**Background**

Water-rescue and police diving teams search rivers and lakes for people, weapons and lost equipment, often in currents and murk that are unsafe for divers. They need a tethered underwater robot with thrusters that finds an object, takes hold of it and comes back with it. Two people bring it to the bank by van. About 20 a year are wanted. It is a premium product: reliability comes before price.

The maker is a small builder of marine equipment. Ordinary machine, sheet-metal, casting, moulding, printing, composite, foam and electronics suppliers are within reach.

**Goals**

- Work down to 300 m for four hours of slow search.
- Make headway against a current of 1.5 m/s.
- Move and turn in every direction, and hold a 45° nose-down attitude.
- Grip clothing, rope, straps and bars up to 30 mm. Hold an object of 40 kg (weight in air) while robot and object are hauled out by the tether.
- Show the pilot the object and the way ahead, in the dark too.

**Constraints**

- At most 1,050 × 550 × 450 mm and 35 kg, without tether.
- It must take the teams' 3 mm tether, which has one optical fibre, a strength member and no copper.
- It carries their imaging sonar (70 mm diameter, 68 mm long) and Doppler velocity log (90 mm diameter, 62 mm high), which must see the bed.
- Energy is renewed on the bank without opening the housing of the main electronics.
- After one failure in the energy supply it can still drive to the surface. With no power at all it rises by itself.
- No 12 mm finger can reach a propeller. One control on the robot stops every drive.
- Fresh water mostly, sometimes salt; silt, weed and knocks against wreckage.

---

**What the current asks of the thrusters**

The current sizes the propulsion. I aim at a body 456 mm wide and 375 mm high. Taken as a solid block with a drag coefficient of 1, it needs 0.5 × 1,000 × 0.171 × 1.5² = 192 N at 1.5 m/s.

The obvious layout has four thrusters lying flat, toed by 35°, and four upright. With about 45 N from each thruster between its guards (an estimate to be tested), only four push forward: 4 × 45 × cos 35° = 147 N. That isn't enough. So I tilt all eight, 35° in plan and 30° in elevation, and set them at the corners of a box 500 × 336 × 240 mm. Surge becomes 8 × 45 × cos 35° × cos 30° = 255 N, and sway and heave are about 180 N each.

The thrust lines pass 210 mm from the centre in pitch, which gives 8 × 45 × 0.21 = 76 N m. In roll the arm is only 24 mm, so 9 N m. I therefore keep the floats low enough for a righting moment of about 2.3 N m (estimate). The robot is easy to hold nose down, but it doesn't right itself strongly.

Each thruster is a flooded brushless motor rated at 0.5 N m, against about 0.45 N m needed at 3,600 rpm. Without a shaft seal there is nothing to leak. The shaft runs in two water-lubricated plastic sleeves. At 50 N the collar presses on its sleeve's flange with 50 / 58 mm² = 0.9 MPa, and in silt I treat the sleeves as wearing parts.

Nozzles, propellers, arms, cones and guards are sintered PA12. At 160 thrusters a year moulds for so many shapes don't pay, and sintering forms the guard's lattice and the twisted arms directly. An arm sees 50 N at 119 mm, or 1.5 MPa on its 34 mm round section before the screw ways are cut. Even with three quarters of the section's strength gone that is 6 MPa. Knocks are worse, so each duct has a fender.

**Energy on board, in two halves**

The tether has no copper, so the batteries come along. One big housing for everything would save seals, but each change of battery would open the electronics on a muddy bank. I use three housings: a 150 mm hull in the middle and an 80 mm battery tube on each side.

Each pack has 24 cells of 3.6 V and 5 Ah, so both hold 48 × 18 = 864 Wh. Over four hours that is 216 W on average, of which computer, sonar, lamps and log take about 70 W. The other 146 W give 255 × (146 / 1,360)^(2/3) = 58 N, or 0.8 m/s, before motor losses: slow search fits on paper. Full thrust doesn't: eight shafts at 170 W empty the packs in under 40 minutes.

The port pack feeds the upper four thrusters, the starboard pack the lower four, each through its own contactor. Either set lifts with 4 × 45 × sin 30° = 90 N. One set alone can't drive hard ahead without pitching the robot, so after such a failure it surfaces and is drawn in by the tether.

**Keeping out 30 bar**

Hull and battery tubes are 6061-T6, turned and hard anodised. Buckling decides the hull's wall. It is 5 mm, and 4.5 mm where the ends are turned true for the frame. Even an endless tube of 4.5 mm holds 2 × 69,000 / 0.89 × (4.5 / 144.5)³ = 4.7 MPa, against 3 MPa. By the same sum a 3 mm wall holds only 1.3 MPa, and would depend on the caps to keep it round. At the seal seats 4 mm remain, at 3 × 149 / (2 × 4) = 56 MPa, and there the cap supports the tube. The battery tubes' 3.5 mm hold 14.8 MPa. The 16 mm stern cap sees about 1.24 × 3 × (70.5 / 16)² = 72 MPa, and 172 MPa between its ports, against 240 MPa. Each cap has two O-rings of 3.5 mm cord, squeezed by 20%.

All outside leads enter the hull through the stern cap, so that the bow is free for the dome. Its 19 ports also hold the depth sensor and the vent. The camera behind the dome looks 20° down, at the jaws and the way ahead; two lamps light both. The electronics stand on a tray fixed to the stern cap. Springs press two aluminium shoes, which carry the eight motor controllers, on the hull's wall to shed heat.

**A frame of plates**

A welded tube frame would need its seats machined after welding. Instead two bulkheads of 12 mm plate, each split into cradle and yoke, clamp the hull, seat the batteries and carry all eight arms. Laser cutting gives the outlines, and a jig places the holes. A bent 2 mm deck and a 3 mm belly plate join them, and hangers on the hull prop both plates where they overhang.

A battery lies in open seats. Two clamps with wing nuts hold it, and a nylon collar round the aft bulkhead stops it from sliding or turning. To change it, the team pulls the plug (to starboard the sonar's as well), slackens two wing nuts and swings the clamps aside.

The tether's grip pulls on an M8 eye, not on the optical connector. Hauling out takes (30 + 40) × 9.81 = 690 N, which a 6 mm tail plate spreads to the aft yoke and a hanger. It pulls across the eye's shank, where an eye bolt carries far less than along it: the eye must be proved that way, or give way to a bolted lug. The velocity log hangs low at the stern, and the space above it is left open for the stern jets.

The floats are rigid PVC foam that crushes at 50 bar and needs no skin. One steel weight on the port skid levels the robot and leaves it 7.3 N light. Three would level it as well, but each weighs 2.66 N in water, and only 7.3 - 2 × 2.66 = 2 N of lift would remain: 0.2 litres less foam would cancel it. In salt water, zinc anodes protect frame and housings.

**A grip that holds without power**

A hydraulic gripper would need a pump and oil. I use a 22 mm gear motor and an M6 screw, which locks itself. At its rated 0.4 N m, with about 28% efficiency in the thread, it pushes 2π × 0.4 × 0.28 / 0.001 = 700 N, near enough the 710 N that I size screw, links and bearing for. At 300 m the water takes π/4 × 8² × 3 = 150 N of that on the 8 mm rod. The remaining 560 N turn each jaw with 10.2 N m, or about 120 N at tips 84 mm from the pivot, before friction. A thrust bearing takes the screw's load. The jaws have a vee for rope, a hook for tubes and toothed tips for cloth, which smooth tips would hold by friction alone. Each tip has two half-round teeth, 1.2 mm high, on one half of its thickness and two grooves on the other, so that both jaws are alike and mesh.

**Building and servicing**

Thrusters, hull, batteries and gripper are built and tested apart. Then belly plate, cradles, hull, yokes and deck go together from below upward, followed by arms, gripper, stern, batteries and sonar. Each thruster's lead crosses the stream outside its guard; from there leads run along arms and frame. The price of the crowded stern is service: fairing and log bracket must come off before the tray slides out.

**Check against the brief**

- *300 m:* to be tested. Tubes and stern cap hold by calculation, the bow cap has still to be worked out, and dome, cable glands, sonar and log are rated for it; connectors, lamps, switches, vent plugs and antenna must still be proved at 30 bar.
- *Four hours:* to be tested; holds only at 216 W on average.
- *1.5 m/s:* 255 N at rest against 192 N of drag; to be tested, since thrust falls with speed and the stern jets graze the fairing and the strobe. Each metre of tether across the current also adds 0.5 × 1,000 × 0.003 × 1.5² = 3.4 N, so 19 m use up the 63 N left over. With more of it across, this is missed and needs stronger thrusters.
- *All directions, 45° down:* met on paper, 76 N m against about 2.3 N m; roll is the weak axis.
- *Grip:* the jaws close round rope, straps and bars up to 30 mm, so 40 kg hangs by form unless it can slide through lengthwise. Cloth, or a smooth object that is only pinched, may slip below 40 kg: by friction alone, two tips at 120 N would need a coefficient of 392 / 240 = 1.6, so that is missed. The teeth have still to be proved on wet cloth at 392 N. Smooth objects, or any that can slide through the jaws, can fall on the team. I therefore pack a webbing sling for 1 t, and the manual has it put round them, on a line of its own, before they leave the water.
- *Sight:* camera, two lamps and sonar are fitted; range in murk to be tested.
- *Size:* met, 912 × 456 × 375 mm, and about 470 mm wide over the sonar's lead, within 1,050 × 550 × 450 mm.
- *Mass:* met at an estimated 30 kg of 35 kg; I load the handles for 32 kg. Both sit at the bow, so for two people to carry it level a third must be added at the stern.
- *Tether, log:* met; the 3 mm tether passes an 8 mm throat, and the log sits in a 90.1 mm collar and looks straight down.
- *Sonar:* carried, but its cup leaves only the front 18 mm bare; its view of the bed is to be tested, and the cup shortened if it is in the way.
- *Battery change:* met, the hull stays shut.
- *One supply failure:* met for a lost pack or contactor, 90 N upward. Missed for the control board's converters and the circuits of the power and stop switches, which have no spare: without any one of them the robot can only float up. All three must be doubled, with both stop circuits opened by the one mushroom; the second lead needs room in the stern cap, whose 19 ports are full.
- *No power:* missed with silt or a held object, which can cancel the 7.3 N of lift; even clean and with empty jaws that is a thin margin, to be tested in a tank and again at 300 m, where the pressure shrinks the foam: 7.3 / 9.81 = 0.74 litres less, or 6% of its 11.9 litres, cancels it. More foam must lift the silt too, whose weight has to be measured. Holding the robot down costs search time: at 7.3 N it takes about (7.3 / 180)^1.5 × 8 × 170 = 11 W, and with more foam it takes more. For a heavy object in the locked jaws foam won't do: may the tether bring it up?
- *Fingers:* met; no guard cell is wider than about 8 mm across its narrow way, against 12 mm.
- *One stop:* met; the mushroom switch cuts all eight thrusters and the gripper.
- *Salt, silt, weed, knocks:* to be tested. Anodes and fenders are fitted, but silt wears the shaft sleeves and weed can clog the guards: the sleeves' life and the guards' cleaning have to be settled.
- *Price:* not costed.

The doubled supply, the foam for the silt, the sling and the stern handle are not in the model below yet. Each holds up its release, and so do the proof of the teeth on wet cloth and, until the buyer has answered it, the question about the tether.

design.py (build123d, millimetres) builds the pieces and their assembly, and ends with product, the parts list, where each made piece names the folder of its shop programs. Its other words: bodies: what moves as one, the first standing still; joins: how the copies of a body hold; joints: a tree, each at 0 in the pose drawn; stops: copies that meet at the end of a range; loops: pins that close a linkage; couples: gears, screws, belts and cables; springs: their two ends; cables: drawn only; order: each copy with the way it comes from, and how far; show: about six seconds of the product at work; carries: the load of its use; yearly: how many are made in a year; spec: the ratings, loads, sizes and flows of such a product; drives: what moves each axis; tools: tool points with their payload; balances: it walks, flies, swims or balances. Part 1 of 4:

FILE: design.py
"""Tethered underwater robot: eight vectored thrusters round a pressure hull, two battery modules, a teardrop float, sonar, velocity log and gripper."""

import functools
import math

from build123d import *

# Vehicle sizes count from the middle of the thruster box: x forward, y to port, z up.

# ---------------------------------------------------------------- sizes
CENTRE_HEIGHT = 190
LEAD_IN = 0.5
PITCH = {2: 0.4, 3: 0.5, 4: 0.7, 5: 0.8, 6: 1.0, 8: 1.25, 10: 1.5, 20: 1.5}
CLEAR = {2: 2.4, 3: 3.4, 4: 4.5, 5: 5.5, 6: 6.6, 8: 8.5, 10: 10.2}
CLINCH = {4: (5.4, 7.9), 5: (6.4, 8.7)}  # a clinch nut's hole and body
RELIEF = 2.3  # radius of an M6 thread's relief
FRAME_THREAD, BELLY_THREAD, DECK_THREAD, FACE_THREAD, CAP_THREAD, BARREL_THREAD = 15, 11, 10, 9.5, 9, 5.5  # depths of blind threads

# Thrusters: z toward the nose cone, x toward the mounting pad
THRUSTER_X, THRUSTER_Y, THRUSTER_Z = 250, 168, 120
TOE, RISE, PAD_ROLL = 35, 30, 45
DUCT_R, DUCT_CROWN_R, DUCT_LIP_R, THROAT_R, DUCT_HALF = 49, 50, 44, 39, 20
PAD_X, PAD_D, PAD_PITCH, PAD_FLANGE = 54, 36, 19, 6  # the common thruster foot: four M3 on a 19 square
SPOKES, SPOKE_START, SPOKE_T = 4, 45, 3
TIP_IN, TIP_OUT, TIP_W, TIP_Z, TIP_SCREW_Z = 36, 45, 8, 11, 15.5
PILOT_D = 2.3
GUARD_RINGS, GUARD_CELLS, GUARD_RIB, GUARD_T, GUARD_R, GUARD_TAB_W = (22, 30, 39, 47), 26, 1.2, 3, 51, 9
HUB_R, HUB_Z0, HUB_Z1 = 20, 13, 24
NOSE_Z, TAIL_Z, NOSE_SCREW_R, NOSE_SEAT = 58, -38, 13, 6
PAD_COUNTERBORE, NOSE_COUNTERBORE, NOSE_NOTCH_Z = 6.2, 6.5, 42  # a counterbore opens sideways where its wall would be under 1.5
BUSH_D, BUSH_L, BUSH_FLANGE = 7, 6, 1
TUBE_D, TUBE_Z0, SHAFT_D, END_PLAY = 12, -4, 5, 0.1
STATOR_D, STATOR_Z0, STATOR_TEETH = 27, -1, 9
ROTOR_D, ROTOR_Z0, ROTOR_Z1, MAGNETS = 35, -10, 12, 12
PROP_R, PROP_PITCH, BLADES, PROP_END, PROP_SCREW_R = 38, 76, 3, 2, 10
BLADE_ROWS = [(13, 20, 2.6), (22, 28, 2.2), (31, 36, 1.8), (39, 30, 1.4)]  # radius, chord, thickness
COLLAR_D, COLLAR_L, LEAD_X = 10, 6, 10
FENDER = [(GUARD_R, 20), (56, 20), (62, -15), (75, -52), (58, -56), (GUARD_R, -30)]
FENDER_T, FENDER_SEAT = 11, 3

# Frame
BULKHEAD_X, BULKHEAD_T, BULKHEAD_Y = 163, 12, 197
SPLIT_Z, SPLIT_GAP, CLAMP_Y, CLAMP_SEAT_Z = -6, 1, 107, 54
HANGER_X, HANGER_R, HANGER_HALF = (226, -196), 81, 51  # rings on the hull that prop the overhangs of deck and belly plate
DECK_Z, DECK_T, DECK_X, DECK_FLAT, DECK_EDGE, DECK_SLOPE = 70, 2, 172, 100, 198, 14
DECK_TAIL = [(-DECK_X, 70), (-215, 42), (-290, 42), (-320, 14)]
DECK_PLAN = [(262, 96), (DECK_X, 96), (DECK_X, 210), (-DECK_X, 210), *DECK_TAIL]
BOOM_END, BOOM_HALF = -420, 24
TAIL_T, TAIL_PLAN = 6, [(-208, 14), (-190, 30), (-154, 60), (-154, 92), (-DECK_X, 92), *DECK_TAIL[:-1], (-330, BOOM_HALF), (BOOM_END, BOOM_HALF)]  # carries the stern fairing, and takes the tether's pull to yoke and hanger
BELLY_Z, PLATE_T, BELLY_Y, BELLY_BOLT_Y = -95, 3, 131, 45
BELLY_PLAN = [(238, HANGER_HALF), (205, HANGER_HALF), (DECK_X, 75), (DECK_X, BELLY_Y), (-DECK_X, BELLY_Y), (-DECK_X, 70), (-250, 70)]
ARM_ROOT, ARM_FOOT_T, ARM_HOLES = (8, 115, 42), 14, [(88, 22), (88, 52), (127, 18)]
ARM_NOTCH_TURN, ARM_NOTCH_L = 135, 30  # the two outer pad screws lie in open notches
LIMITER_D, LIMITER_FLANGE_D, LIMITER_FLANGE_T = 7.5, 12, 1  # steel sleeves take the screws' preload off the nylon
SEAT_PLAY, SEAT_END_Y, PACK_DROP = 0.1, 164, 30  # a battery leaves its seats outboard, so many degrees downward
PACK_PLAY, PACK_LANDS = 2, (75, 135)  # the seats are wider than the tube, which bears on a vee of two lands in the yoke
LATCH_Y, LATCH_Z, LATCH_H, LATCH_GAP, LATCH_HEEL, LATCH_STUD, LATCH_THREAD = 157, -55, 16, 1.5, 134, 60, 12
LATCH_WASHER, LATCH_STOP = 1.6, 23  # a nut at the stud's end keeps clamp and wing nut captive, and lets the clamp drop 11 and swing aside
DOCK_R, DOCK_AFT, DOCK_FORE, DOCK_PLAY = 44.5, 19, 14, 0.3  # a collar keys each battery to the aft bulkhead
LAMP_WAY, UPPER_WAY, LOWER_WAY = (58, 54), (144, 43), (68, -78)  # cable ways in the bulkheads, each wide enough for a plug
LEAD_SLOT = (36, 18)
SWITCH_Y, STOP_X, ON_OFF_X, SWITCH_D, KNOB_D, SWITCH_STUD, SWITCH_LEAD_Z = 152, -5, 70, 30, 40, 9, 13  # on the port wing, clear of all thrusters
WELL_D, WELL_H, WELL_RIM, WELL_FOOT, WELL_SEAT, WELL_BOLT_Y = 58, 46, 4, 12, 8, 13  # the guard stands 6 above the knobs, and leaves a finger's room round them
LEG_Y, LEG_D, LEG_STUD, FOOT_D, FOOT_H = 120, 16, 30, 40, 25
SKID_Y, SKID_FLANGE = 118, 26
SKID_SIDE = [(-128, 1), (-128, -45), (-106, -78), (45, -78), (135, -38), (135, 1)]
SKID_SLOT, SKID_SLOT_AT = (116, 13), (-42, -49)
RAIL_PITCH, RAIL_HOLES, RAIL_Z = 25, 9, -30  # payload rail: M5 at a pitch of 25
WEIGHT, ANODE = (46, 35, 25), (44, 20, 10)  # one weight levels the vehicle and leaves it 7 N light in fresh water
BUTTON_D, BUTTON_H, BUTTON_STUD, BUTTON_THREAD = 14, 12, 5, 6.1  # each pressure housing has a zinc button of its own
KEEL_FLOAT, KEEL_FLOAT_X, KEEL_RAKE = (196, 184, 76), -52, 10
SHOULDER_X, SHOULDER_Y0, SHOULDER_Y1, SHOULDER_Z0, SHOULDER_L = -24, 66, 133, -88, 260
RING_HEIGHT, RING_FOOT, RING_PITCH, RING_L = 23, 8, 54, 15  # tube clamps for lamps and gripper

# Top float: the plan as (x, half width); the crown as (x, half width, height there, height in the middle)
TRIM_T, TRIM_ROUND = 8, 3
FLOAT_PLAN = [(-266, 0), (-258, 12), (-200, 33), (-150, 48), (-100, 64), (-50, 81), (5, 95), (55, 98), (120, 87), (180, 59), (213, 30), (224, 0)]
FLOAT_CROWN = [(-275, 12, 31, 37), (-200, 33, 25, 56), (-125, 56, 17, 71), (-50, 81, 11, 85), (25, 97, 20, 99), (100, 92, 37, 105), (170, 66, 51, 98), (235, 40, 58, 72)]
FLOAT_RAMP, FLOAT_EDGE, FLOAT_SEAM = [(-60, 0), (-275, 24)], 7, 4
FLOAT_FOOT = [(x - math.copysign(FLOAT_SEAM, x), max(half - FLOAT_SEAM, 0)) for x, half in FLOAT_PLAN]  # set back, which leaves a seam above the trim
FLOAT_SLOT_X, FLOAT_SLOT = -212, (44, 13)
TRIM_PLAN = [(-202, 0), (-192, 20), (-160, 32), (-104, 57), (-52, 86), (5, 102), (57, 105), (122, 94), (182, 63), (211, 30), (220, 0)]
FLOAT_HOLE_D, FLOAT_INSERT_L = 14.2, 20
FLOAT_SCREWS = [(x, y) for x in (-35, 130) for y in (-40, 40)]

# Pressure housings: z along the axis
HULL_D, HULL_WALL, HULL_SEAT, HULL_Z, HULL_X0, HULL_X1 = 150, 5, 141, -12, -215, 245
BAND_D, BAND_L = 149, 95  # the hull's ends are turned true for bulkheads and hangers
PACK_D, PACK_WALL, PACK_SEAT, PACK_Y, PACK_X0, PACK_X1 = 80, 3.5, 74, 178, -181, 215
CAP_FLANGE, CAP_PLATE, CAP_SPIGOT, CAP_RIM, CAP_PLAY, CAP_SCREW_Z = 4, 12, 32, 7, 0.1, 5.5
PRY_D, PRY_DEPTH, PRY_W = 32, 4, 2  # notches under each cap's flange, for a flat blade
MOUTH, MOUTH_L = 0.8, 3  # each tube is bored wider to past its screw holes, so that they cannot cut the O-rings
SEAL_CORD, GROOVE_W, GROOVE_DEPTH, GROOVES = 3.5, 4.8, 2.8, (14, 23)  # ISO 3601 piston grooves
HULL_SCREWS, PACK_SCREWS, BARREL_SCREWS, BEZEL_SCREWS = 4, 4, 3, 6  # a battery cap's screws stand 45 degrees off its connector's port
DOME_R, DOME_WALL, DOME_FLANGE_D, DOME_FLANGE_T, DOME_BOSS_D = 48, 5, 110, 6, 99
BEZEL_D, BEZEL_T, BEZEL_SCREW_R = 136, 13, 61
PLUG_D, PLUG_L, STEM_L = 13, 30, 25  # M10 bulkhead fittings in holes of 10.2
VENT_L, OPTIC_L = 48, 72  # vent and tether plug stand proud of their neighbours
POWER_PLUG_D, POWER_PLUG_L, GLAND_D, GLAND_L, POWER_STEM_L = 30, 48, 26, 22, 18  # M20 x 1.5 battery fittings
BOOT_D, BOOT_L, BOOT_Z = 18, 28, 32

# Battery modules
CELL_D, CELL_L, CELL_R, CELLS, TIERS, STACK_X = 21.2, 70.8, 23.5, 6, 4, -109  # 21700 cells at their greatest length, 8S3P
POLE_D, POLE_H, TAB_W, TAB_R = 10, 0.3, 9, 33.5
HOLDER_D, STRAP_T, STRAP_R0, STRAP_R1, STACK_END_T, BMS_D, BMS_T = 72.4, 0.3, 16, 31, 3, 44, 20
HOLDER_END, HOLDER_WAIST, HOLDER_HUB, HOLDER_BORE, HOLDER_RELIEF = 10, 16, 12.2, 9.5, 0.8
PEGS, PEG_L, PEG_PLAY = {8: 5, -8: 3.5}, 2.5, 0.3  # place and diameter; they differ, so that a tier seats one way only
RIB_R0, RIB_R1, RIB_W, RIB_H, RIB_GROOVE = 14, 28, 1.2, 1.5, 4
COVER_X0, COVER_X1, COVER_OUT, COVER_HALF, COVER_WALL = -190, 262, 50, 47, 2
COVER_RIM, COVER_NOSE_RIM, COVER_STEP_X, COVER_NOSE_R, COVER_BEVEL, COVER_DRAFT = 22, 8, 211, 36, 8, 3
SADDLE_X, SADDLE_L, SADDLE_R, PINCH_HALF, COVER_SCREW_OUT, NOTCH_W, NOTCH_TOP = (-107, 119), 16, 43.5, 8, 27, 6, 31
GRIP_T, GRIP_HALF, GRIP_END, GRIP_FLANGE, GRIP_HOLE = 14, 37, 141, 6, (71, 100, 42)  # the opening runs aft to take a whole hand
SONAR_D, SONAR_L, CUP_WALL, CUP_FLOOR, CUP_L, FORK_T, BAND_Z = 70, 68, 3.5, 6, 56, 6, 48
SONAR_PLUG = (-24, -6)

# Electronics tray: x forward, z up from its underside
TRAY_X0, TRAY_X1, TRAY_HALF, TRAY_T, TRAY_Z, TRAY_LIP, POST_Y = -153, 203, 56, 2, -10, 20, 38
LIP_HALF, TRAY_RELIEF, TRAY_SLOT = 46, 7, (72, 35)
DISC_D, DISC_T, DISC_LEAD_IN = 139.4, 5, 3
CAMERA_PITCH, CAMERA_TILT, CAMERA_PUPIL, CAMERA_SEAT = 28, 20, 26, 6  # the pupil lies at the dome's centre; tilted down, the camera sees both the jaws and the way ahead
PROBE, PROBE_AT = (24, 10, 6), (0, -61)
SHOE_X, SHOE_L, SHOE_HALF, SHOE_GAP, SHOE_SEAT, SHOE_SCREW_X = -110, 110, 34, 1.4, 4, (-17, 36)
SHOE_FLOAT, SHOE_RAMP_L, SHOE_RAMP_H, SHOE_SLEEVE_D, SHOE_FLANGE_D = 1, 8, 1.6, 8, 12  # each shoe gives 1 either way, more than the raw bore and the tray's bends stray together
SPRING_D, SPRING_WIRE, SPRING_COILS, SPRING_FREE, SPRING_L, SPRING_X = 8, 1, 4, 13.5, 9.5, (-30, -4, 22)  # three press a shoe with 57 to 96 N
GAP_PAD_T, GAP_PAD_HALF = 1.5, 30
ESC, ESC_X, ESC_Z = (48, 22, 10), 27, 22
CONTACTOR, CONTACTOR_X, CONTACTOR_EAR, CONTACTOR_FOOT = (40, 44, 28), -108, 15, 4
FUSE = (24, 12, 12)
COMPUTER, COMPUTER_XY = (88, 60, 34), (150, -8)
MODEM, MODEM_X = (56, 56, 18), 63
IMU, IMU_XY = (28, 24, 12), (165, 37)
FAN, FAN_X = (40, 40, 10), 80
BOARD_T, BOARD_CORNER, BOARD_EDGE, STANDOFF_L = 1.6, 3, 5, 8
POWER_BOARD, POWER_X = (84, 88), {1: 2, -1: -10}  # one above the tray and one below
ESC_SOCKET_X, ESC_SOCKET_Y, THROTTLE_X, THROTTLE_Y = -29, {1: 15, -1: 29}, -38.5, {1: 12, -1: 26}  # by fore or aft thruster
BUS_TERMINALS, RIBBON_SOCKET = [(30, 0), (-29, 0)], (22, 39)
CONTROL_BOARD, CONTROL_X = (100, 96), 144
CONTROL_SOCKETS = {"port supply": (-33, -41), "starboard supply": (-19, -41), "switches": (-44, -29), "gripper": (-44, -17), "lamps": (-44, -7), "sonar": (-44, 6), "log": (-44, 20),
                   "depth": (-44, 32), "upper throttles": (-29, 43), "lower throttles": (-8, 43), "computer": (15, 43), "leak": (33, 43), "inertial": (44, 30), "fan": (44, 19),
                   "upper contactor": (44, 10), "lower contactor": (44, 1)}

# Stern: left open between the fairing above and the velocity log below, where the four stern jets cross
LOG_X, LOG_D, LOG_H, LOG_PLUG_Z, LOG_PLUG_L = -392, 90, 48, 34, 16
LOG_COLLAR_T, LOG_COLLAR_R, LUG_END, LUG_HALF, LUG_SLIT = 20, 54, 70, 14, 2
LOG_FOOT_END, LOG_FOOT_HALF, LOG_FOOT_X, LOG_FOOT_BOLTS = 136, 44, 114, (24, 68)
CHEEK_Y = 80
STERN_SIDE = [(-175, -102), (-300, -102), (-300, -54), (-334, -18), (-334, 20), (-256, 20), (-236, -74), (-175, -78)]  # the cheeks end ahead of the jets
STERN_BOLTS = [(x, y) for x in (-BULKHEAD_X, HANGER_X[1], -238) for y in (-BELLY_BOLT_Y, BELLY_BOLT_Y)]
FAIRING_X, FAIRING_D, FAIRING_H, FAIRING_WALL, FAIRING_TOP, FAIRING_BOLTS = -390, 100, 52, 2.5, 10, (40, 32)
BUFFER_D, BUFFER_CORD, BUFFER_SINK = 90, 7, 2  # the black ring round the fairing's top
STERN_FLOAT_H = 35  # bears the velocity log's weight in water
FAIRLEAD_AT, FAIRLEAD_RISE, FAIRLEAD_L, FAIRLEAD_D = (-6, 0, 72), 13, 54, 18
FAIRLEAD_THROAT, FAIRLEAD_MOUTH, FAIRLEAD_SLIT = 8, 14, 2.6  # flared to both ends; an upward pull draws the tether out through the slit
GATE_AT, GATE_D, GATE_T = (-13, 4.8, 6), 12, 1.5  # a rubber washer over the slit keeps a slack tether in
STROBE_X, STROBE_Z, STROBE_D, STROBE_L, LENS_L, STROBE_HOLES = -281, -11, 16, 62, 38, (15, 45)
MAST_AT, MAST_H, MAST_STUD, MAST_HOLE, EYE_X = (-272, 26), 102, 14, 10.6, -304
LAMP_X, LAMP_Y, LAMP_L, LAMP_RING_X, LAMP_LEAD, GROMMET_D = 228, 62, 68, 250, (206, 62), 14

# Gripper: z is the vehicle's x, the jaws open along x
BARREL_D, BARREL_WALL, BARREL_SEAT, BARREL_Z0, BARREL_Z1, BARREL_SCREW_Z = 35, 3, 30, 115, 277, 4
GRIPPER_RINGS = (152, HANGER_X[0])
SMALL_CORD, SMALL_GROOVE_W, SMALL_GROOVE_DEPTH, SMALL_GROOVES, SMALL_SPIGOT, END_FLANGE = 2, 2.65, 1.55, (9, 14), 19, 3
MOTOR_D, MOTOR_L, MOTOR_Z, MOTOR_SCREW_R, MOTOR_SHAFT_D = 22, 58, 202, 8.5, 4
MOUNT_D, MOUNT_FLOOR, MOUNT_BORE, MOUNT_SCREW_Z, SKIRT_D, SKIRT_Z = 24, 3, 15, 210, 28.6, 204
THRUST_Z, THRUST_W, THRUST_WASHER, SPINDLE_COLLAR_D = 216, 9, 2.7, 18  # thrust ball bearing 51100
BEARING_Z, BEARING_BORE, BEARING_D, BEARING_W, BEARING_SHOULDER = 229, 10, 22, 6, 19
SPINDLE_Z0, SPINDLE_Z1, SOCKET_L, NUT_L = 206, 263, 8, 26
NUT_D, NUT_Z0, NUT_Z1, OVERTRAVEL = 12, 253, 290, 1.5  # the jaws meet, and stall the motor, before the nut reaches the end of its bore
ROD_D, ROD_PLAY, ROD_GROOVES, ROD_GROOVE_W, ROD_GROOVE_D = 8, 0.1, (296, 300.5), 2, 10.4
ROD_BUSH_D, ROD_BUSH_L, WIPER_D, WIPER_L, WIPER_Z = 10, 6, 12, 3, 309.5
ROD_END_D, ROD_END_L, ROD_PIN_D, ROD_PIN_AT = 5, 8, 2, 4
TONGUE_Z0, TONGUE_Z1, TONGUE_T, CHEEK_T, CHEEK_BOLT = 297, 313, 14.8, 6, (11, 305)
HEAD_FLAT, HEAD_FLAT_Z, HEAD_BUTTON_Z = 16, 285, 293
STROKE, JAW_T, LINK_T, LINK_PIN_D, LINK_PIN_L, JAW_PIN_D, JAW_PIN_END = 14, 8, 3, 4, 14, 8, 6
LINK_HOLE_D, LINK_PRESS, LINK_PLAY = 4.1, 0.03, 0.2
JAW_PIVOT, JAW_TAIL, CROSS_PIN, CROSSHEAD_W, CROSSHEAD_L = (14, 366), (26, 352), (5, 340), 20, 27
GUIDE_W, GUIDE_L, GUIDE_H, GUIDE_PLAY = 6, 6.5, 25, 0.08  # lugs before and behind the link pins run in a slot in each cheek
CLAW = [(20, 363), (33, 400), (25, 432), (7, 450), (0, 450), (0, 440), (4, 432), (0.5, 424), (11, 420), (11, 415), (17, 411), (16, 405), (19, 397), (8, 369)]  # toothed tips for cloth, a vee for rope, a hook for tubes
TEETH, TOOTH_D, TOOTH_PLAY = (442.5, 447.5), 2.4, 0.3  # teeth on one half of a tip's thickness, grooves on the other, so that two like jaws mesh

# Worked out
BULKHEAD_FACE = BULKHEAD_X + BULKHEAD_T / 2
DECK_TOP, KEEL_Z = DECK_Z + DECK_T, BELLY_Z - PLATE_T
LEG_L = CENTRE_HEIGHT + KEEL_Z - FOOT_H
HULL_L, PACK_L, BARREL_L = HULL_X1 - HULL_X0, PACK_X1 - PACK_X0, BARREL_Z1 - BARREL_Z0
TIER = CELL_L + 2 * STRAP_T
STACK_TOP = STACK_X + TIERS * TIER
CROSSHEAD_Z = TONGUE_Z1 + STROKE
LINK_L = math.dist(JAW_TAIL, CROSS_PIN)
SHAFT_COLLAR_Z = HUB_Z1 + BUSH_FLANGE + END_PLAY
POST_L = TRAY_X0 - HULL_X0 - CAP_PLATE
DOME_X = HULL_X1 + CAP_FLANGE + GROOVE_DEPTH + DOME_FLANGE_T
SHOE_R, SHOE_Y, SHOE_SLEEVE_L = HULL_D / 2 - HULL_WALL - SHOE_GAP, TRAY_HALF + SHOE_FLOAT, SHOE_SEAT + 2 * SHOE_FLOAT
SHOE_BORE, SHOE_COUNTERBORE, SPRING_POCKET = SHOE_SLEEVE_D + 0.5, SHOE_FLANGE_D + 1, (SPRING_D + 0.5, SPRING_L - SHOE_FLOAT)
JOURNAL_END = BEARING_Z + BEARING_W + 1
GUIDE_ENDS = (TONGUE_Z1, CROSSHEAD_Z + CROSSHEAD_L + OVERTRAVEL)

# ---------------------------------------------------------------- places
UP, DOWN, FORE, AFT, PORT, STARBOARD = (0, 0, 1), (0, 0, -1), (1, 0, 0), (-1, 0, 0), (0, 1, 0), (0, -1, 0)
ON, UNDER = (Align.CENTER, Align.CENTER, Align.MIN), (Align.CENTER, Align.CENTER, Align.MAX)
SIDES = (1, -1)
FLIP, OUTWARD, ALONG = Rot(180, 0, 0), Rot(0, 90, 0), Plane.YZ.location


def tan(degrees):
    return math.tan(math.radians(degrees))


def at(x, y, z, up=UP, ahead=None):
    return Plane((x, y, z), x_dir=ahead, z_dir=up).location


def ring(radius, count, start=0, z=0):
    return [Rot(0, 0, start + 360 * k / count) * Pos(radius, 0, z) for k in range(count)]


def radial(radius, count, start=0, z=0):
    return [place * OUTWARD for place in ring(radius, count, start, z)]


def retainers(radius, count, z=0):
    """A cap's screws, set where a key reaches them with the housing in the frame."""
    return radial(radius, count, 180 / count, z)


def grid(length, width):
    return [Pos(i * length / 2, j * width / 2) for i in SIDES for j in SIDES]


def point(place, *xyz):
    return (place * Pos(*xyz)).position if xyz else place.position


def axis(place, way=UP):
    return point(place, *way) - place.position


def both_sides(half):
    """A plan that is symmetric about x, from its port half."""
    return [*half, *((x, -y) for x, y in reversed(half) if y)]


def wing_z(y):
    """Height of the deck's underside."""
    return DECK_Z - max(abs(y) - DECK_FLAT, 0) * tan(DECK_SLOPE)


def on_wing(x, y):
    """A place on the underside of the deck's wing, in the deck's sizes."""
    return at(x, y, wing_z(y) - DECK_Z, (0, math.copysign(tan(DECK_SLOPE), y), 1), FORE)


def thruster_plane(sx, sy, sz):
    """The nose points outward and toward midships; the pad faces the bulkhead."""
    turned = Rot(0, 0, 180 - TOE) * Rot(0, 90 - RISE, 0) * Rot(0, 0, PAD_ROLL)
    corner = lambda v: (sx * v.X, sy * v.Y, sz * v.Z)
    return Plane((sx * THRUSTER_X, sy * THRUSTER_Y, sz * THRUSTER_Z), x_dir=corner(axis(turned, FORE)), z_dir=corner(axis(turned)))


def on_rail(side, hole):
    """The place inside a skid between this hole and the next."""
    return KEEL * at(RAIL[hole] + RAIL_PITCH / 2, side * SKID_Y, RAIL_Z, (0, -side, 0), FORE)


def board_holes(board):
    return grid(board[0] - 2 * BOARD_EDGE, board[1] - 2 * BOARD_EDGE)


CENTRE = Pos(0, 0, CENTRE_HEIGHT)
CORNERS = [(sx, sy, hand * sx * sy) for hand in SIDES for sx in SIDES for sy in SIDES]  # four right-handed, then four left-handed
HANDS = [sx * sy * sz for sx, sy, sz in CORNERS]
THRUSTERS = [CENTRE * thruster_plane(*corner).location for corner in CORNERS]
ARMS = [CENTRE * at(0, 0, 0, (0, 0, sz), (sx, 0, 0)) * Pos(BULKHEAD_FACE, 0, 0) for sx, sy, sz in CORNERS]
PAD_HOLES = [Pos(PAD_X, 0, 0) * OUTWARD * place for place in grid(PAD_PITCH, PAD_PITCH)]
NOSE_SCREWS = ring(NOSE_SCREW_R, 2, 90, HUB_Z1 + NOSE_SEAT)
PROP_SCREWS = [place * FLIP for place in ring(PROP_SCREW_R, 2, 0, ROTOR_Z0 - PROP_END)]
FENDER_ANGLE = {hand: hand * (180 + PAD_ROLL) for hand in SIDES}

BULKHEADS = [CENTRE * Pos(s * BULKHEAD_X, 0, 0) * ALONG for s in SIDES]
DECK_HOLES = [at(s * y, wing_z(y), 0, (s * tan(DECK_SLOPE) * (y > DECK_FLAT), 1, 0)) for y in (82, 128) for s in SIDES]
BELLY_HOLES = [at(s * BELLY_BOLT_Y, BELLY_Z, 0, (0, -1, 0)) for s in SIDES]
LEG_HOLES = [at(s * LEG_Y, BELLY_Z, 0, (0, -1, 0)) for s in SIDES]
CLAMP_SEATS = [at(s * CLAMP_Y, CLAMP_SEAT_Z, 0, (0, 1, 0)) for s in SIDES]
CLAMP_HOLES = [at(s * CLAMP_Y, SPLIT_Z - SPLIT_GAP / 2, 0, (0, 1, 0)) for s in SIDES]
ARM_TAPS = {sz: [Pos(s * y, sz * z, BULKHEAD_T / 2) for y, z in ARM_HOLES for s in SIDES] for sz in SIDES}
HANGERS = [CENTRE * Pos(x, 0, 0) * ALONG for x in HANGER_X]
HEAD_HOLES = [at(s * 40, DECK_Z, 0, (0, 1, 0)) for s in SIDES]
FOOT_HOLES = [at(s * RING_PITCH / 2, BELLY_Z, 0, (0, -1, 0)) for s in SIDES]
DECK_SCREWS, TAIL_SCREWS = [*(BULKHEADS[0] * hole for hole in DECK_HOLES), *(BULKHEADS[1] * hole for hole in DECK_HOLES[2:])], [BULKHEADS[1] * hole for hole in DECK_HOLES[:2]]
DECK_SCREWS += [HANGERS[0] * hole for hole in HEAD_HOLES]
TAIL_SCREWS += [HANGERS[1] * hole for hole in HEAD_HOLES]
LEAD_SLOTS = [on_wing(136, s * 146) for s in SIDES]  # the upper bow thrusters' leads go in here
SWITCH_HOLES = [on_wing(x, SWITCH_Y) for x in (STOP_X, ON_OFF_X)]
DECK, KEEL = CENTRE * Pos(0, 0, DECK_Z), CENTRE * Pos(0, 0, KEEL_Z)
TAIL = DECK * Pos(0, 0, DECK_T + TAIL_T)
STOP, ON_OFF = (DECK * hole * Pos(0, 0, DECK_T) for hole in SWITCH_HOLES)
SWITCH_GUARD, WELL_BOLTS = on_wing((STOP_X + ON_OFF_X) / 2, SWITCH_Y) * Pos(0, 0, DECK_T), ring(WELL_BOLT_Y, 2, 90, WELL_SEAT)
LATCHES = [bulkhead * Rot(0, 90 - 90 * s, 0) for s in SIDES for bulkhead in BULKHEADS]
LATCH_HOLES = [at(s * LATCH_Y, LATCH_Z, 0, (0, -1, 0), FORE) for s in SIDES]
LATCH_SEAT = LATCH_HOLES[0] * Pos(0, 0, LATCH_GAP + LATCH_H)
FLOAT = CENTRE * Pos(0, 0, DECK_TOP + TRIM_T)
SKID_BOLTS = [(x, SKID_Y - 15) for x in (-105, 0, 105)]
RAIL = [(k - (RAIL_HOLES - 1) / 2) * RAIL_PITCH for k in range(RAIL_HOLES)]
WEIGHTS = [on_rail(1, 6)]
ANODES = [on_rail(side, 3) for side in SIDES]
WEIGHT_HOLES = [Pos(s * RAIL_PITCH / 2, 0, 0) * FLIP for s in SIDES]
LAMP_BOLTS = [(LAMP_RING_X, s * LAMP_Y + k * RING_PITCH / 2) for s in SIDES for k in SIDES]
DECK_NUTS = [*(Pos(bolt) * FLIP for bolt in LAMP_BOLTS), *(SWITCH_GUARD * bolt * FLIP * Pos(0, 0, WELL_SEAT + DECK_T) for bolt in WELL_BOLTS)]
GRIPPER_BOLTS = [(x, k * RING_PITCH / 2) for x in GRIPPER_RINGS for k in SIDES]
BELLY_NUTS = [*((x, s * y) for s in SIDES for x, y in SKID_BOLTS), *STERN_BOLTS[4:], *GRIPPER_BOLTS[:2]]
LAMPS = [CENTRE * Pos(0, s * LAMP_Y, DECK_TOP + RING_HEIGHT) * ALONG for s in SIDES]

HULL = CENTRE * Pos(0, 0, HULL_Z) * ALONG
HULL_ENDS = BOW_CAP, STERN_CAP = HULL * Pos(0, 0, HULL_X1), HULL * Pos(0, 0, HULL_X0) * Rot(0, 180, 0)
PORTS = [*ring(51, 12, 15, CAP_FLANGE), *ring(26, 6, 30, CAP_FLANGE), Pos(0, 0, CAP_FLANGE)]  # counted from starboard, over the top
THRUSTER_PORTS = {(1, -1, 1): 0, (-1, -1, 1): 1, (-1, 1, 1): 4, (1, 1, 1): 5, (1, 1, -1): 6, (-1, 1, -1): 7, (-1, -1, -1): 10, (1, -1, -1): 11}
VENT_PORT, TETHER_PORT, GRIPPER_PORT, LOG_PORT, DEPTH_PORT, SWITCH_PORT, LAMP_PORT, SONAR_PORT, MAST_PORT, BATTERY_PORTS = 2, 3, 8, 9, 13, 15, 16, 17, 18, {1: 14, -1: 12}
SMALL_PORTS, POWER_PORTS = [port for k, port in enumerate(PORTS) if k not in BATTERY_PORTS.values()], [PORTS[k] for k in BATTERY_PORTS.values()]
HULL_BUTTONS = ring(66, 2, 0, CAP_FLANGE)
POST_HOLES = [Pos(s * POST_Y, 0, -CAP_PLATE) * FLIP for s in SIDES]
BEZEL_HOLES = ring(BEZEL_SCREW_R, BEZEL_SCREWS, 30, CAP_FLANGE)
TRAY = CENTRE * Pos(0, 0, HULL_Z + TRAY_Z)
SHOES = {s: at(SHOE_X, s * SHOE_Y, -TRAY_Z, (0, s, 0), FORE) for s in SIDES}
SHOE_HOLES, LIP_HOLES = [Pos(x, 0, SHOE_SEAT) for x in SHOE_SCREW_X], [at(TRAY_X1, s * POST_Y, -TRAY_Z, FORE) for s in SIDES]
SHOE_GUIDES, SHOE_SPRINGS = ([shoe * Pos(x, 0, -SHOE_FLOAT) for shoe in SHOES.values() for x in row] for row in (SHOE_SCREW_X, SPRING_X))
SPRING_POCKETS = [Pos(x, 0) * FLIP for x in SPRING_X]
TRAY_NUTS = [place * FLIP * Pos(0, 0, TRAY_T) for place in LIP_HOLES + SHOE_GUIDES]
ESC_SEATS, ESC_HOLES = [place * FLIP for place in grid(2 * ESC_X, 2 * ESC_Z)], ring(ESC[0] / 2 - 4, 2)
ESCS = [TRAY * SHOES[sy] * Pos(-sx * ESC_X, -sy * sz * ESC_Z) * FLIP for sx, sy, sz in CORNERS]
TRAY_FACES = {1: Pos(0, 0, TRAY_T), -1: FLIP}
CONTACTORS = {s: face * Pos(CONTACTOR_X, 0, 0) for s, face in TRAY_FACES.items()}
CONTACTOR_HOLES, FUSE_AT = ring((CONTACTOR[0] + CONTACTOR_EAR) / 2, 2, 0, CONTACTOR_FOOT), Pos(-8, 0, CONTACTOR[2])
COMPUTER_AT, IMU_AT, FAN_AT = Pos(*COMPUTER_XY, TRAY_T), Pos(*IMU_XY, TRAY_T), Pos(FAN_X, 0, TRAY_T)
UNIT_HOLES = {box: [Pos(s * (box[0] / 2 - 5), s * (box[1] / 2 - 5)) * FLIP for s in SIDES] for box in (COMPUTER, IMU, FAN)}
UNIT_SCREWS = [place * hole for place, holes in zip((COMPUTER_AT, IMU_AT, FAN_AT), UNIT_HOLES.values()) for hole in holes]
POWER_AT = {s: face * Pos(POWER_X[s], 0, STANDOFF_L - TRAY_T) for s, face in TRAY_FACES.items()}
CONTROL_AT, MODEM_AT = (FLIP * Pos(x, 0, STANDOFF_L - TRAY_T) for x in (CONTROL_X, MODEM_X))
BOARD_SCREWS = [*(place * hole for place in POWER_AT.values() for hole in board_holes(POWER_BOARD)), *(CONTROL_AT * hole for hole in board_holes(CONTROL_BOARD))]
MODEM_HOLES = ring(MODEM[0] / 2 - 5, 2)
STANDOFFS = [*BOARD_SCREWS, *(MODEM_AT * hole for hole in MODEM_HOLES)]
DISC = HULL * Pos(0, 0, TRAY_X1)
CAMERA_AT = Pos(0, 0, DOME_X - TRAY_X1) * Rot(CAMERA_TILT, 0, 0) * Pos(0, 0, -CAMERA_PUPIL)
CAMERA_HOLES = [place * FLIP for place in ring(CAMERA_PITCH / 2, 2)]
CAMERA_SCREWS = [CAMERA_AT * hole * Pos(0, 0, CAMERA_SEAT) for hole in CAMERA_HOLES]

PACKS = [CENTRE * Pos(0, s * PACK_Y, 0) * ALONG for s in SIDES]
PACK_BOWS = [pack * Pos(0, 0, PACK_X1) for pack in PACKS]
PACK_STERNS = [pack * Pos(0, 0, PACK_X0) * FLIP for pack in PACKS]
DOCKS = [CENTRE * at(-BULKHEAD_X, s * PACK_Y, 0, FORE, (0, s, 0)) for s in SIDES]
PACK_VENT, PACK_BUTTON, PACK_PLUG = (Rot(0, 0, angle) * Pos(17, 0, CAP_FLANGE) for angle in (130, 50, 270))
PACK_PLUGS = [at(*point(end * PACK_PLUG), AFT, (0, -s, 0)) for end, s in zip(PACK_STERNS, SIDES)]
TIER_PLACES = [pack * Pos(0, 0, STACK_X + tier * TIER) for pack in PACKS for tier in range(TIERS)]
CELL_PLACES = [place * Rot(180 * (k >= CELLS / 2), 0, 0) for k, place in enumerate(ring(CELL_R, CELLS, 30, TIER / 2))]  # three point forward, three aft
STRAP_PLACES = [place for tier in range(TIERS) for z in (0, TIER - STRAP_T) for place in ring(0, 2, 0, STACK_X + tier * TIER + z)][:-2]  # the bridge strap closes the last tier
GRIP_HOLES, TIE_HOLE = grid(34, 24), at(0, 0, -CAP_PLATE, DOWN)
FORK_HOLES = [Pos(-GRIP_T / 2 - FORK_T, s * 22, GRIP_END - 10) * Rot(0, -90, 0) for s in SIDES]
SONAR_HOLES = [at(s * 22, 16, 0, DOWN) for s in SIDES]
SONAR_GRIP = PACK_BOWS[1] * Pos(0, 0, CAP_FLANGE)
SONAR = SONAR_GRIP * Pos(0, 0, GRIP_END)
COVERS = [CENTRE * Pos(0, s * PACK_Y, 0) * Rot(-90 * s, 0, 0) for s in SIDES]
SADDLES = [CENTRE * at(x, s * PACK_Y, 0, (s, 0, 0), (0, s, 0)) for s in SIDES for x in SADDLE_X]
SADDLE_TOP = COVER_HALF - COVER_WALL - (COVER_SCREW_OUT - COVER_NOSE_RIM) * tan(COVER_DRAFT)
SADDLE_HOLES = [at(COVER_SCREW_OUT, s * SADDLE_TOP, 0, (tan(COVER_DRAFT), s, 0)) for s in SIDES]
SADDLE_LUG, RING_LUG = Rot(0, 0, -100) * Pos(SADDLE_R + 6, 0, 0), Rot(0, 0, 90) * Pos(RING_HEIGHT + 2, 0, 0)
PINCH = [at(1, s * PINCH_HALF, 0, (0, s, 0)) for s in (-1, 1)]  # a lug's screw and its insert

LOG = KEEL * Pos(LOG_X, 0, 0)
COLLAR_HOLES = [Pos(LOG_FOOT_X, 0) * place * FLIP for place in grid(*LOG_FOOT_BOLTS)]
LUG_HOLES = [at(8 - LUG_END, s * LUG_HALF, LOG_COLLAR_T / 2, (0, s, 0)) for s in SIDES]
FAIRING = TAIL * Pos(FAIRING_X, 0, FAIRING_TOP - FAIRING_H)
BOOM_HOLES, BUFFER = [Pos(FAIRING_X, 0) * place for place in grid(*FAIRING_BOLTS)], Pos(0, 0, FAIRING_H - BUFFER_SINK)
FAIRLEAD = Pos(FAIRLEAD_AT) * Rot(0, 90 - FAIRLEAD_RISE, 0)
GATE = FAIRLEAD * at(*GATE_AT, AFT)
STROBE = at(STROBE_X, -CHEEK_Y - PLATE_T - STROBE_D / 2, STROBE_Z, AFT, PORT)
STROBE_SCREWS = [Pos(STROBE_D / 2, 0, z) * OUTWARD for z in STROBE_HOLES]

GRIPPER = KEEL * Pos(0, 0, -RING_HEIGHT) * ALONG
GRIPPER_END = GRIPPER * Pos(0, 0, BARREL_Z0) * FLIP
GRIPPER_ENDS = [GRIPPER * Pos(0, 0, BARREL_Z1), GRIPPER_END]
JAWS = [GRIPPER * at(0, 0, 0, (0, -s, 0), (s, 0, 0)) for s in SIDES]  # the plane of the linkage: x outward, y forward
LINK = Pos(CROSS_PIN) * Rot(0, 0, math.degrees(math.atan2(JAW_TAIL[1] - CROSS_PIN[1], JAW_TAIL[0] - CROSS_PIN[0])))
MOTOR_HOLES, MOUNT_HOLES = ring(MOTOR_SCREW_R, 2, 45), radial(MOUNT_D / 2, 4, 0, MOUNT_SCREW_Z - MOTOR_Z)
ROD_HOLE = at(0, CROSSHEAD_Z, 0, (0, -1, 0))
ROD_PIN, CROSSHEAD_PIN = at(ROD_END_D / 2, 0, CROSSHEAD_Z + ROD_PIN_AT, FORE), at(CROSSHEAD_W / 2, CROSSHEAD_Z + ROD_PIN_AT, 0, FORE)
NUT_PIN, HEAD_BUTTON = at(NUT_D / 2, 0, NUT_Z1 - ROD_PIN_AT, FORE), at(HEAD_FLAT, 0, HEAD_BUTTON_Z, FORE)
MOUNT_SCREWS = radial(SKIRT_D / 2, 4, 0, MOUNT_SCREW_Z)
TUBE_CLAMPS = [*(lamp * Pos(0, 0, LAMP_RING_X) for lamp in LAMPS), *(GRIPPER * Pos(0, 0, x) * Rot(0, 0, 180) for x in GRIPPER_RINGS)]
RING_HOLES = [at(s * RING_PITCH / 2, RING_FOOT - RING_HEIGHT, 0, PORT) for s in SIDES]
LUGS = [*(saddle * SADDLE_LUG for saddle in SADDLES), *(clamp * RING_LUG for clamp in TUBE_CLAMPS)]
CHEEK_BOLTS = [Pos(s * CHEEK_BOLT[0], CHEEK_BOLT[1]) for s in SIDES]


# ---------------------------------------------------------------- shared features
def outline(corners, plane=Plane.XY, radius=0):
    with BuildSketch(plane) as sketch:
        with BuildLine():
            Polyline(*corners, close=True)
        make_face()
        if radius:
            fillet(sketch.vertices(), radius)
    return sketch.sketch


def turned(*corners, mode=Mode.ADD):
    """Revolves a half section of (radius, z) corners."""
    revolve(outline(corners, Plane.XZ), Axis.Z, mode=mode)


def drilled(places, diameter, depth):
    with Locations(*places):
        Cylinder(diameter / 2, depth, align=UNDER, mode=Mode.SUBTRACT)


def blind(places, diameter, depth):
    """Holes that end in the drill's point."""
    drilled(places, diameter, depth)
    with Locations(*(place * Pos(0, 0, -depth) for place in places)):
        Cone(0, diameter / 2, diameter / 2 * tan(31), align=UNDER, mode=Mode.SUBTRACT)


def tapped(places, size, depth):
    """Blind threads; the tap drill goes three pitches deeper."""
    drilled(places, size, depth)
    blind(places, size - PITCH[size], depth + 3 * PITCH[size])


def notched(places, width, height):
    """Opens counterbores to the side: along each place's x, from there upward."""
    with BuildSketch(*(Plane(place) for place in places)) as sketch:
        SlotCenterPoint((width, 0), (0, 0), width)
    extrude(sketch.sketch, height, mode=Mode.SUBTRACT)


def pinch_holes(lug, far_side):
    for hole, diameter in zip(PINCH, (CLEAR[4], far_side)):
        drilled([lug * hole], diameter, PINCH_HALF)


def bent(corners, thickness, plane):
    """Section of a sheet whose inner face follows the corners, bent at one thickness of radius."""
    with BuildSketch(plane) as sketch:
        with BuildLine():
            FilletPolyline(*corners, radius=thickness)
            offset(amount=thickness, side=Side.RIGHT)
        make_face()
    return sketch.sketch


def make_ring(outside, bore, length):
    with BuildPart() as part:
        Cylinder(outside / 2, length, align=ON)
        Hole(bore / 2)
    return part.part


# ---------------------------------------------------------------- thruster
def make_nozzle():
    with BuildPart() as part:
        with BuildSketch(Plane.XZ):
            with BuildLine():
                for s in SIDES:
                    TangentArc((THROAT_R, s * 8), (DUCT_LIP_R, s * DUCT_HALF), tangent=(0, s))
                    Polyline((DUCT_LIP_R, s * DUCT_HALF), (DUCT_R, s * DUCT_HALF), (DUCT_R, s * (TIP_Z - 1)))
                Line((THROAT_R, -8), (THROAT_R, 8))
                ThreePointArc((DUCT_R, 1 - TIP_Z), (DUCT_CROWN_R, 0), (DUCT_R, TIP_Z - 1))
            make_face()
        revolve(axis=Axis.Z)
        with BuildSketch(Plane.YZ.offset(PAD_X)):
            Circle(PAD_D / 2)
        extrude(amount=DUCT_LIP_R - PAD_X)
        drilled(PAD_HOLES, 4, 8)
        with Locations(*ring(DUCT_CROWN_R, SPOKES, SPOKE_START)):  # beds for the guards' tabs
            Box(2 * (DUCT_CROWN_R - DUCT_R) + 0.6, GUARD_TAB_W + 0.6, 2 * TIP_Z, mode=Mode.SUBTRACT)
        for s in SIDES:  # recesses for the spokes' tips
            with Locations(*ring(TIP_OUT + 0.2 - 6, SPOKES, SPOKE_START, s * (TIP_Z + 5))):
                Box(12, TIP_W + 0.6, 10, mode=Mode.SUBTRACT)
            drilled(radial(GUARD_R, SPOKES, SPOKE_START, s * TIP_SCREW_Z), CLEAR[3], 8)
    return part.part


def spokes(side):
    """Four vanes from the hub, each with a tip that is screwed into the nozzle."""
    with Locations(*ring((HUB_R + TIP_IN) / 2, SPOKES, SPOKE_START, side * (HUB_Z0 + DUCT_HALF) / 2)):
        Box(TIP_IN - HUB_R + 2, SPOKE_T, DUCT_HALF - HUB_Z0)
    with Locations(*ring((TIP_IN + TIP_OUT) / 2, SPOKES, SPOKE_START, side * TIP_SCREW_Z)):
        Box(TIP_OUT - TIP_IN, TIP_W, DUCT_HALF - TIP_Z)
    drilled(radial(TIP_OUT, SPOKES, SPOKE_START, side * TIP_SCREW_Z), PILOT_D, 8)


def make_motor_base():
    with BuildPart() as part:
        tube, seat = TUBE_D / 2 - 0.15, BUSH_D / 2
        turned((seat, TUBE_Z0), (tube - LEAD_IN, TUBE_Z0), (tube, TUBE_Z0 + LEAD_IN), (tube, HUB_Z0), (HUB_R, HUB_Z0), (HUB_R, HUB_Z1), (seat, HUB_Z1))
        chamfer(part.edges().filter_by(GeomType.CIRCLE).group_by(SortBy.RADIUS)[0], 0.3)
        spokes(1)
        with BuildSketch(Plane.XY.offset(HUB_Z0)):  # the stator's lead, with its plug on, is laid in from the side
            SlotCenterPoint((HUB_R, 0), (LEAD_X, 0), 6)
        extrude(amount=HUB_Z1 - HUB_Z0, mode=Mode.SUBTRACT)
        drilled(NOSE_SCREWS, PILOT_D, NOSE_SEAT + 9)
    return part.part


def make_nose_cone():
    with BuildPart() as part:
        with BuildSketch(Plane.XZ):
            with BuildLine():
                Bezier((HUB_R, HUB_Z1), (HUB_R, NOSE_Z - 10), (12, NOSE_Z), (0, NOSE_Z))
                Polyline((0, NOSE_Z), (0, NOSE_Z - 8), (8, NOSE_Z - 14), (8, HUB_Z1), (HUB_R, HUB_Z1))
            make_face()
        revolve(axis=Axis.Z)
        with BuildSketch(Plane.YZ):  # the motor lead's way out
            with Locations((0, HUB_Z1)):
                SlotOverall(31, 7, rotation=90)
        extrude(amount=HUB_R + 1, mode=Mode.SUBTRACT)
        drilled(NOSE_SCREWS, CLEAR[3], NOSE_SEAT)
        drilled([place * FLIP for place in NOSE_SCREWS], NOSE_COUNTERBORE, NOSE_Z)
        notched(ring(NOSE_SCREW_R, 2, 90, NOSE_NOTCH_Z), NOSE_COUNTERBORE, NOSE_Z - NOSE_NOTCH_Z)
    return part.part


def make_tail_cone():
    with BuildPart() as part:
        turned((0, TAIL_Z), (HUB_R - 3, TAIL_Z), (HUB_R, -DUCT_HALF - GUARD_T), (HUB_R, -HUB_Z0), (0, -HUB_Z0))
        fillet(part.edges().sort_by(Axis.Z)[0], 5)
        spokes(-1)
        turned((0, TAIL_Z + 3), (HUB_R - 7, TAIL_Z + 3), (HUB_R - 3, -DUCT_HALF), (HUB_R - 3, -HUB_Z0), (0, -HUB_Z0), mode=Mode.SUBTRACT)
        Hole(2)  # drain
    return part.part


def make_propeller(hand):
    with BuildPart() as blade:
        for radius, chord, thickness in BLADE_ROWS:
            with BuildSketch(Plane.YZ.offset(radius)):
                SlotOverall(chord, thickness, rotation=hand * math.degrees(math.atan(PROP_PITCH / (2 * math.pi * radius))))
        loft()
        Cylinder(PROP_R, 2 * DUCT_HALF, rotation=(0, 0, 180), mode=Mode.INTERSECT)
    with BuildPart() as part:
        turned((0, ROTOR_Z0 - PROP_END), (HUB_R, ROTOR_Z0 - PROP_END), (HUB_R, ROTOR_Z1), (0, ROTOR_Z1))
        with PolarLocations(0, BLADES, start_angle=60):
            add(blade.part)
        bore = ROTOR_D / 2 + 0.15
        turned((0, ROTOR_Z0), (bore, ROTOR_Z0), (bore, ROTOR_Z1 - LEAD_IN), (bore + LEAD_IN, ROTOR_Z1), (0, ROTOR_Z1), mode=Mode.SUBTRACT)
        drilled(PROP_SCREWS, CLEAR[3], PROP_END)
    return part.part


def make_right_propeller():
    return make_propeller(1)


def make_left_propeller():
    return make_propeller(-1)


def guard_cell(row):
    """One opening of the honeycomb: it is pointed where it meets another ring of cells."""
    inner, outer, half, peak = GUARD_RINGS[row], GUARD_RINGS[row + 1], math.pi / GUARD_CELLS, 1
    inside = [(inner + peak, half), (inner - peak, 0), (inner + peak, -half)] if row else [(inner, half), (inner, -half)]
    outside = [(outer - peak, -half), (outer + peak, 0), (outer - peak, half)] if outer < GUARD_RINGS[-1] else [(outer, -half), (outer, half)]
    with BuildSketch() as sketch:
        Polygon(*((r * math.cos(a), r * math.sin(a)) for r, a in inside + outside), align=None)
        offset(amount=-GUARD_RIB / 2, kind=Kind.INTERSECTION)
    return sketch.sketch

def make_guard():
    cells = [guard_cell(row) for row in range(len(GUARD_RINGS) - 1)]
    with BuildPart() as part:
        top, rim = DUCT_HALF + GUARD_T, GUARD_R - 0.5
        turned((HUB_R + 0.5, DUCT_HALF), (rim, DUCT_HALF), (rim, top - 1), (rim - 1, top), (HUB_R + 0.5, top))
        with Locations(*ring(GUARD_R, SPOKES, SPOKE_START, LEAD_IN)):  # the tabs of both guards run as straps from rim to rim
            Box(GUARD_R - DUCT_R, GUARD_TAB_W, top - 1.5 - LEAD_IN, align=(Align.MAX, Align.CENTER, Align.MIN))
        drilled(radial(GUARD_R, SPOKES, SPOKE_START, TIP_SCREW_Z), CLEAR[3], 3)
        with BuildSketch(Plane.XY.offset(DUCT_HALF)):
            for row, cell in enumerate(cells):
                with PolarLocations(0, GUARD_CELLS, start_angle=row * 180 / GUARD_CELLS):
                    add(cell)
        extrude(amount=GUARD_T, mode=Mode.SUBTRACT)
    return part.part


def make_fender():
    with BuildPart() as part:
        extrude(outline(FENDER, Plane.XZ), FENDER_T / 2, both=True)
        fillet(part.edges().filter_by(Axis.Y).sort_by(Axis.Z)[:4], 6)
        fillet([edge for face in part.faces().filter_by(Axis.Y) for edge in face.edges()], 1.5)
        seats = [Pos(GUARD_R + FENDER_SEAT, 0, s * TIP_SCREW_Z) * OUTWARD for s in SIDES]
        drilled(seats, CLEAR[3], FENDER_SEAT)
        drilled([seat * FLIP for seat in seats], 6.5, 20)
    return part.part


@functools.cache
def make_right_arm():
    """Carries a thruster's pad from the bulkhead's face, which is x = 0."""
    thruster = Pos(-BULKHEAD_FACE, 0, 0) * thruster_plane(1, 1, 1).location
    pad = Plane(point(thruster, PAD_X + PAD_FLANGE, 0, 0), x_dir=axis(thruster), z_dir=axis(thruster, AFT))
    root = Plane(ARM_ROOT, x_dir=(0, 1, 1), z_dir=FORE)
    waist = Plane((root.origin + pad.origin) / 2, x_dir=root.x_dir + pad.x_dir, z_dir=root.z_dir + pad.z_dir)
    with BuildPart() as part:
        extrude(outline([(81, 14), (135, 10), (135, 60), (81, 60)], Plane.YZ, 7), ARM_FOOT_T, dir=FORE)
        with BuildSketch(root, waist):
            Circle(PAD_D / 2 - 1)
        with BuildSketch(pad):
            Circle(PAD_D / 2)
        loft()
        with BuildSketch(pad):
            Circle(PAD_D / 2)
        extrude(amount=PAD_FLANGE)
        seats = [thruster * hole * Pos(0, 0, PAD_FLANGE + 1) for hole in PAD_HOLES]
        drilled(seats, CLEAR[3], PAD_FLANGE + 2)
        drilled([seat * FLIP for seat in seats[:2]], PAD_COUNTERBORE, 80)
        notched([seat * Rot(0, 0, s * ARM_NOTCH_TURN) for seat, s in zip(seats[2:], SIDES)], PAD_COUNTERBORE, ARM_NOTCH_L)
        bolts = [at(ARM_FOOT_T, y, z, FORE) for y, z in ARM_HOLES]
        drilled(bolts, LIMITER_D, ARM_FOOT_T)
        drilled([bolt * FLIP for bolt in bolts], LIMITER_FLANGE_D + 1, 8)
    return part.part


def make_left_arm():
    right = make_right_arm()
    with BuildPart() as part:
        mirror(right, Plane.XZ)
    return part.part


def make_stator():
    with BuildPart() as part:
        with BuildSketch(Plane.XY.offset(STATOR_Z0)):
            Circle(STATOR_D / 2)
            Circle(TUBE_D / 2, mode=Mode.SUBTRACT)
            with PolarLocations(STATOR_D / 2, STATOR_TEETH, start_angle=20):
                Rectangle(9, 1.5, mode=Mode.SUBTRACT)
        extrude(amount=HUB_Z0 - STATOR_Z0)
    return part.part


def make_rotor():
    with BuildPart() as part:
        floor, can, shaft, top = TUBE_Z0 - BUSH_FLANGE - END_PLAY, ROTOR_D / 2, SHAFT_D / 2, SHAFT_COLLAR_Z + COLLAR_L + 1
        turned((0, ROTOR_Z0), (can, ROTOR_Z0), (can, ROTOR_Z1), (can - 1.5, ROTOR_Z1), (can - 1.5, floor), (shaft, floor), (shaft, top - LEAD_IN), (shaft - LEAD_IN, top), (0, top))
        with Locations(*ring(can - 2.3, MAGNETS, 15, STATOR_Z0)):
            Box(2.4, 6, ROTOR_Z1 - STATOR_Z0, align=ON)
        drilled(PROP_SCREWS, 3, PROP_END + floor - ROTOR_Z0)
        with Locations((-shaft, 0, SHAFT_COLLAR_Z + 1)):  # flat for the collar's screw
            Box(1, SHAFT_D, COLLAR_L - 2, align=ON, mode=Mode.SUBTRACT)
    return part.part


def make_bush():
    with BuildPart() as part:
        bore = SHAFT_D / 2 + 0.03
        turned((bore, -BUSH_L), (BUSH_D / 2 + 0.02, -BUSH_L), (BUSH_D / 2 + 0.02, 0), (5.5, 0), (5.5, BUSH_FLANGE), (bore, BUSH_FLANGE))
    return part.part


def make_shaft_collar():
    with BuildPart() as part:
        Cylinder(COLLAR_D / 2, COLLAR_L, align=ON)
        Hole(SHAFT_D / 2)
        drilled(radial(COLLAR_D / 2, 1, 180, COLLAR_L / 2), 3, COLLAR_D / 2)
    return part.part


# ---------------------------------------------------------------- frame
def battery_seat():
    """The port seat: a slot that is open outboard and downward, with two flat lands at its end."""
    with BuildSketch() as sketch:
        SlotCenterPoint((PACK_Y + PACK_D, -PACK_D * tan(PACK_DROP)), (PACK_Y, 0), PACK_D + PACK_PLAY)
        with Locations(*(Pos(PACK_Y, 0) * Rot(0, 0, angle) * Pos(PACK_D / 2, 0) for angle in PACK_LANDS)):
            Rectangle(PACK_PLAY, PACK_D / 4, align=(Align.MIN, Align.CENTER), mode=Mode.SUBTRACT)
    return sketch.sketch


def bulkhead_half(corners, side):
    """A plate with a seat for the hull, open toward the split, and one for each battery tube, open outboard."""
    seat = battery_seat()
    with BuildSketch() as sketch:
        Polygon(*[*corners, *((-y, z) for y, z in reversed(corners))][::side], align=None)
        fillet(sketch.vertices().group_by(Axis.Y)[-1 if side > 0 else 0], 6)
        with Locations((0, HULL_Z)):
            Circle((BAND_D + SEAT_PLAY) / 2, mode=Mode.SUBTRACT)
        with Locations((0, HULL_Z - side * 10)):
            Rectangle(BAND_D + 1, 20, mode=Mode.SUBTRACT)
        add([seat, seat.mirror(Plane.YZ)], mode=Mode.SUBTRACT)
    return sketch.sketch


def make_cradle():
    with BuildPart() as part:
        extrude(bulkhead_half([(SEAT_END_Y, SPLIT_Z - SPLIT_GAP / 2), (SEAT_END_Y, LATCH_Z), (BELLY_Y, LATCH_Z), (BELLY_Y, BELLY_Z)], -1), BULKHEAD_T / 2, both=True)
        fillet(part.edges().filter_by(Axis.Z).filter_by_position(Axis.Y, LATCH_Z - 0.1, LATCH_Z + 0.1), 3)
        with Locations(*((s * LOWER_WAY[0], LOWER_WAY[1]) for s in SIDES)):
            Hole(10)
        drilled(ARM_TAPS[-1], 5, BULKHEAD_T)
        tapped(BELLY_HOLES + CLAMP_HOLES, 5, BELLY_THREAD)
        tapped(LEG_HOLES, 6, FRAME_THREAD)
        tapped(LATCH_HOLES, 6, LATCH_THREAD)
    return part.part


def make_battery_clamp():
    """Bears on the cradle with its heel; a wing nut draws its toe against the battery tube, and that into the yoke."""
    with BuildPart() as part:
        top, toe = LATCH_Z - LATCH_GAP, SEAT_END_Y + 3
        with BuildSketch():
            add(outline([(LATCH_HEEL, LATCH_Z), (LATCH_HEEL, top - LATCH_H), (toe + 3, top - LATCH_H), (BULKHEAD_Y, LATCH_Z + 6), (BULKHEAD_Y, 0), (toe, 0), (toe, top), (LATCH_HEEL + 7, top), (LATCH_HEEL + 5, LATCH_Z)], radius=1.5))
            with Locations((PACK_Y, 0)):
                Circle(PACK_D / 2, mode=Mode.SUBTRACT)
        extrude(amount=BULKHEAD_T / 2, both=True)
        drilled([LATCH_SEAT], CLEAR[6], LATCH_H)
    return part.part


def make_yoke():
    with BuildPart() as part:
        extrude(bulkhead_half([(BULKHEAD_Y, SPLIT_Z + SPLIT_GAP / 2), (BULKHEAD_Y, wing_z(BULKHEAD_Y)), (DECK_FLAT, DECK_Z)], 1), BULKHEAD_T / 2, both=True)
        with BuildSketch():
            with Locations(LAMP_WAY):
                Circle(7)
            with Locations(UPPER_WAY):
                SlotOverall(19, 14)
            with Locations((CLAMP_Y, CLAMP_SEAT_Z + DECK_Z / 2)):
                RectangleRounded(13, DECK_Z, 2)
            mirror(about=Plane.YZ)
        extrude(amount=BULKHEAD_T, both=True, mode=Mode.SUBTRACT)
        drilled(ARM_TAPS[1], 5, BULKHEAD_T)
        drilled(CLAMP_SEATS, CLEAR[5], CLAMP_SEAT_Z - SPLIT_Z)
        tapped(DECK_HOLES, 4, DECK_THREAD)
    return part.part
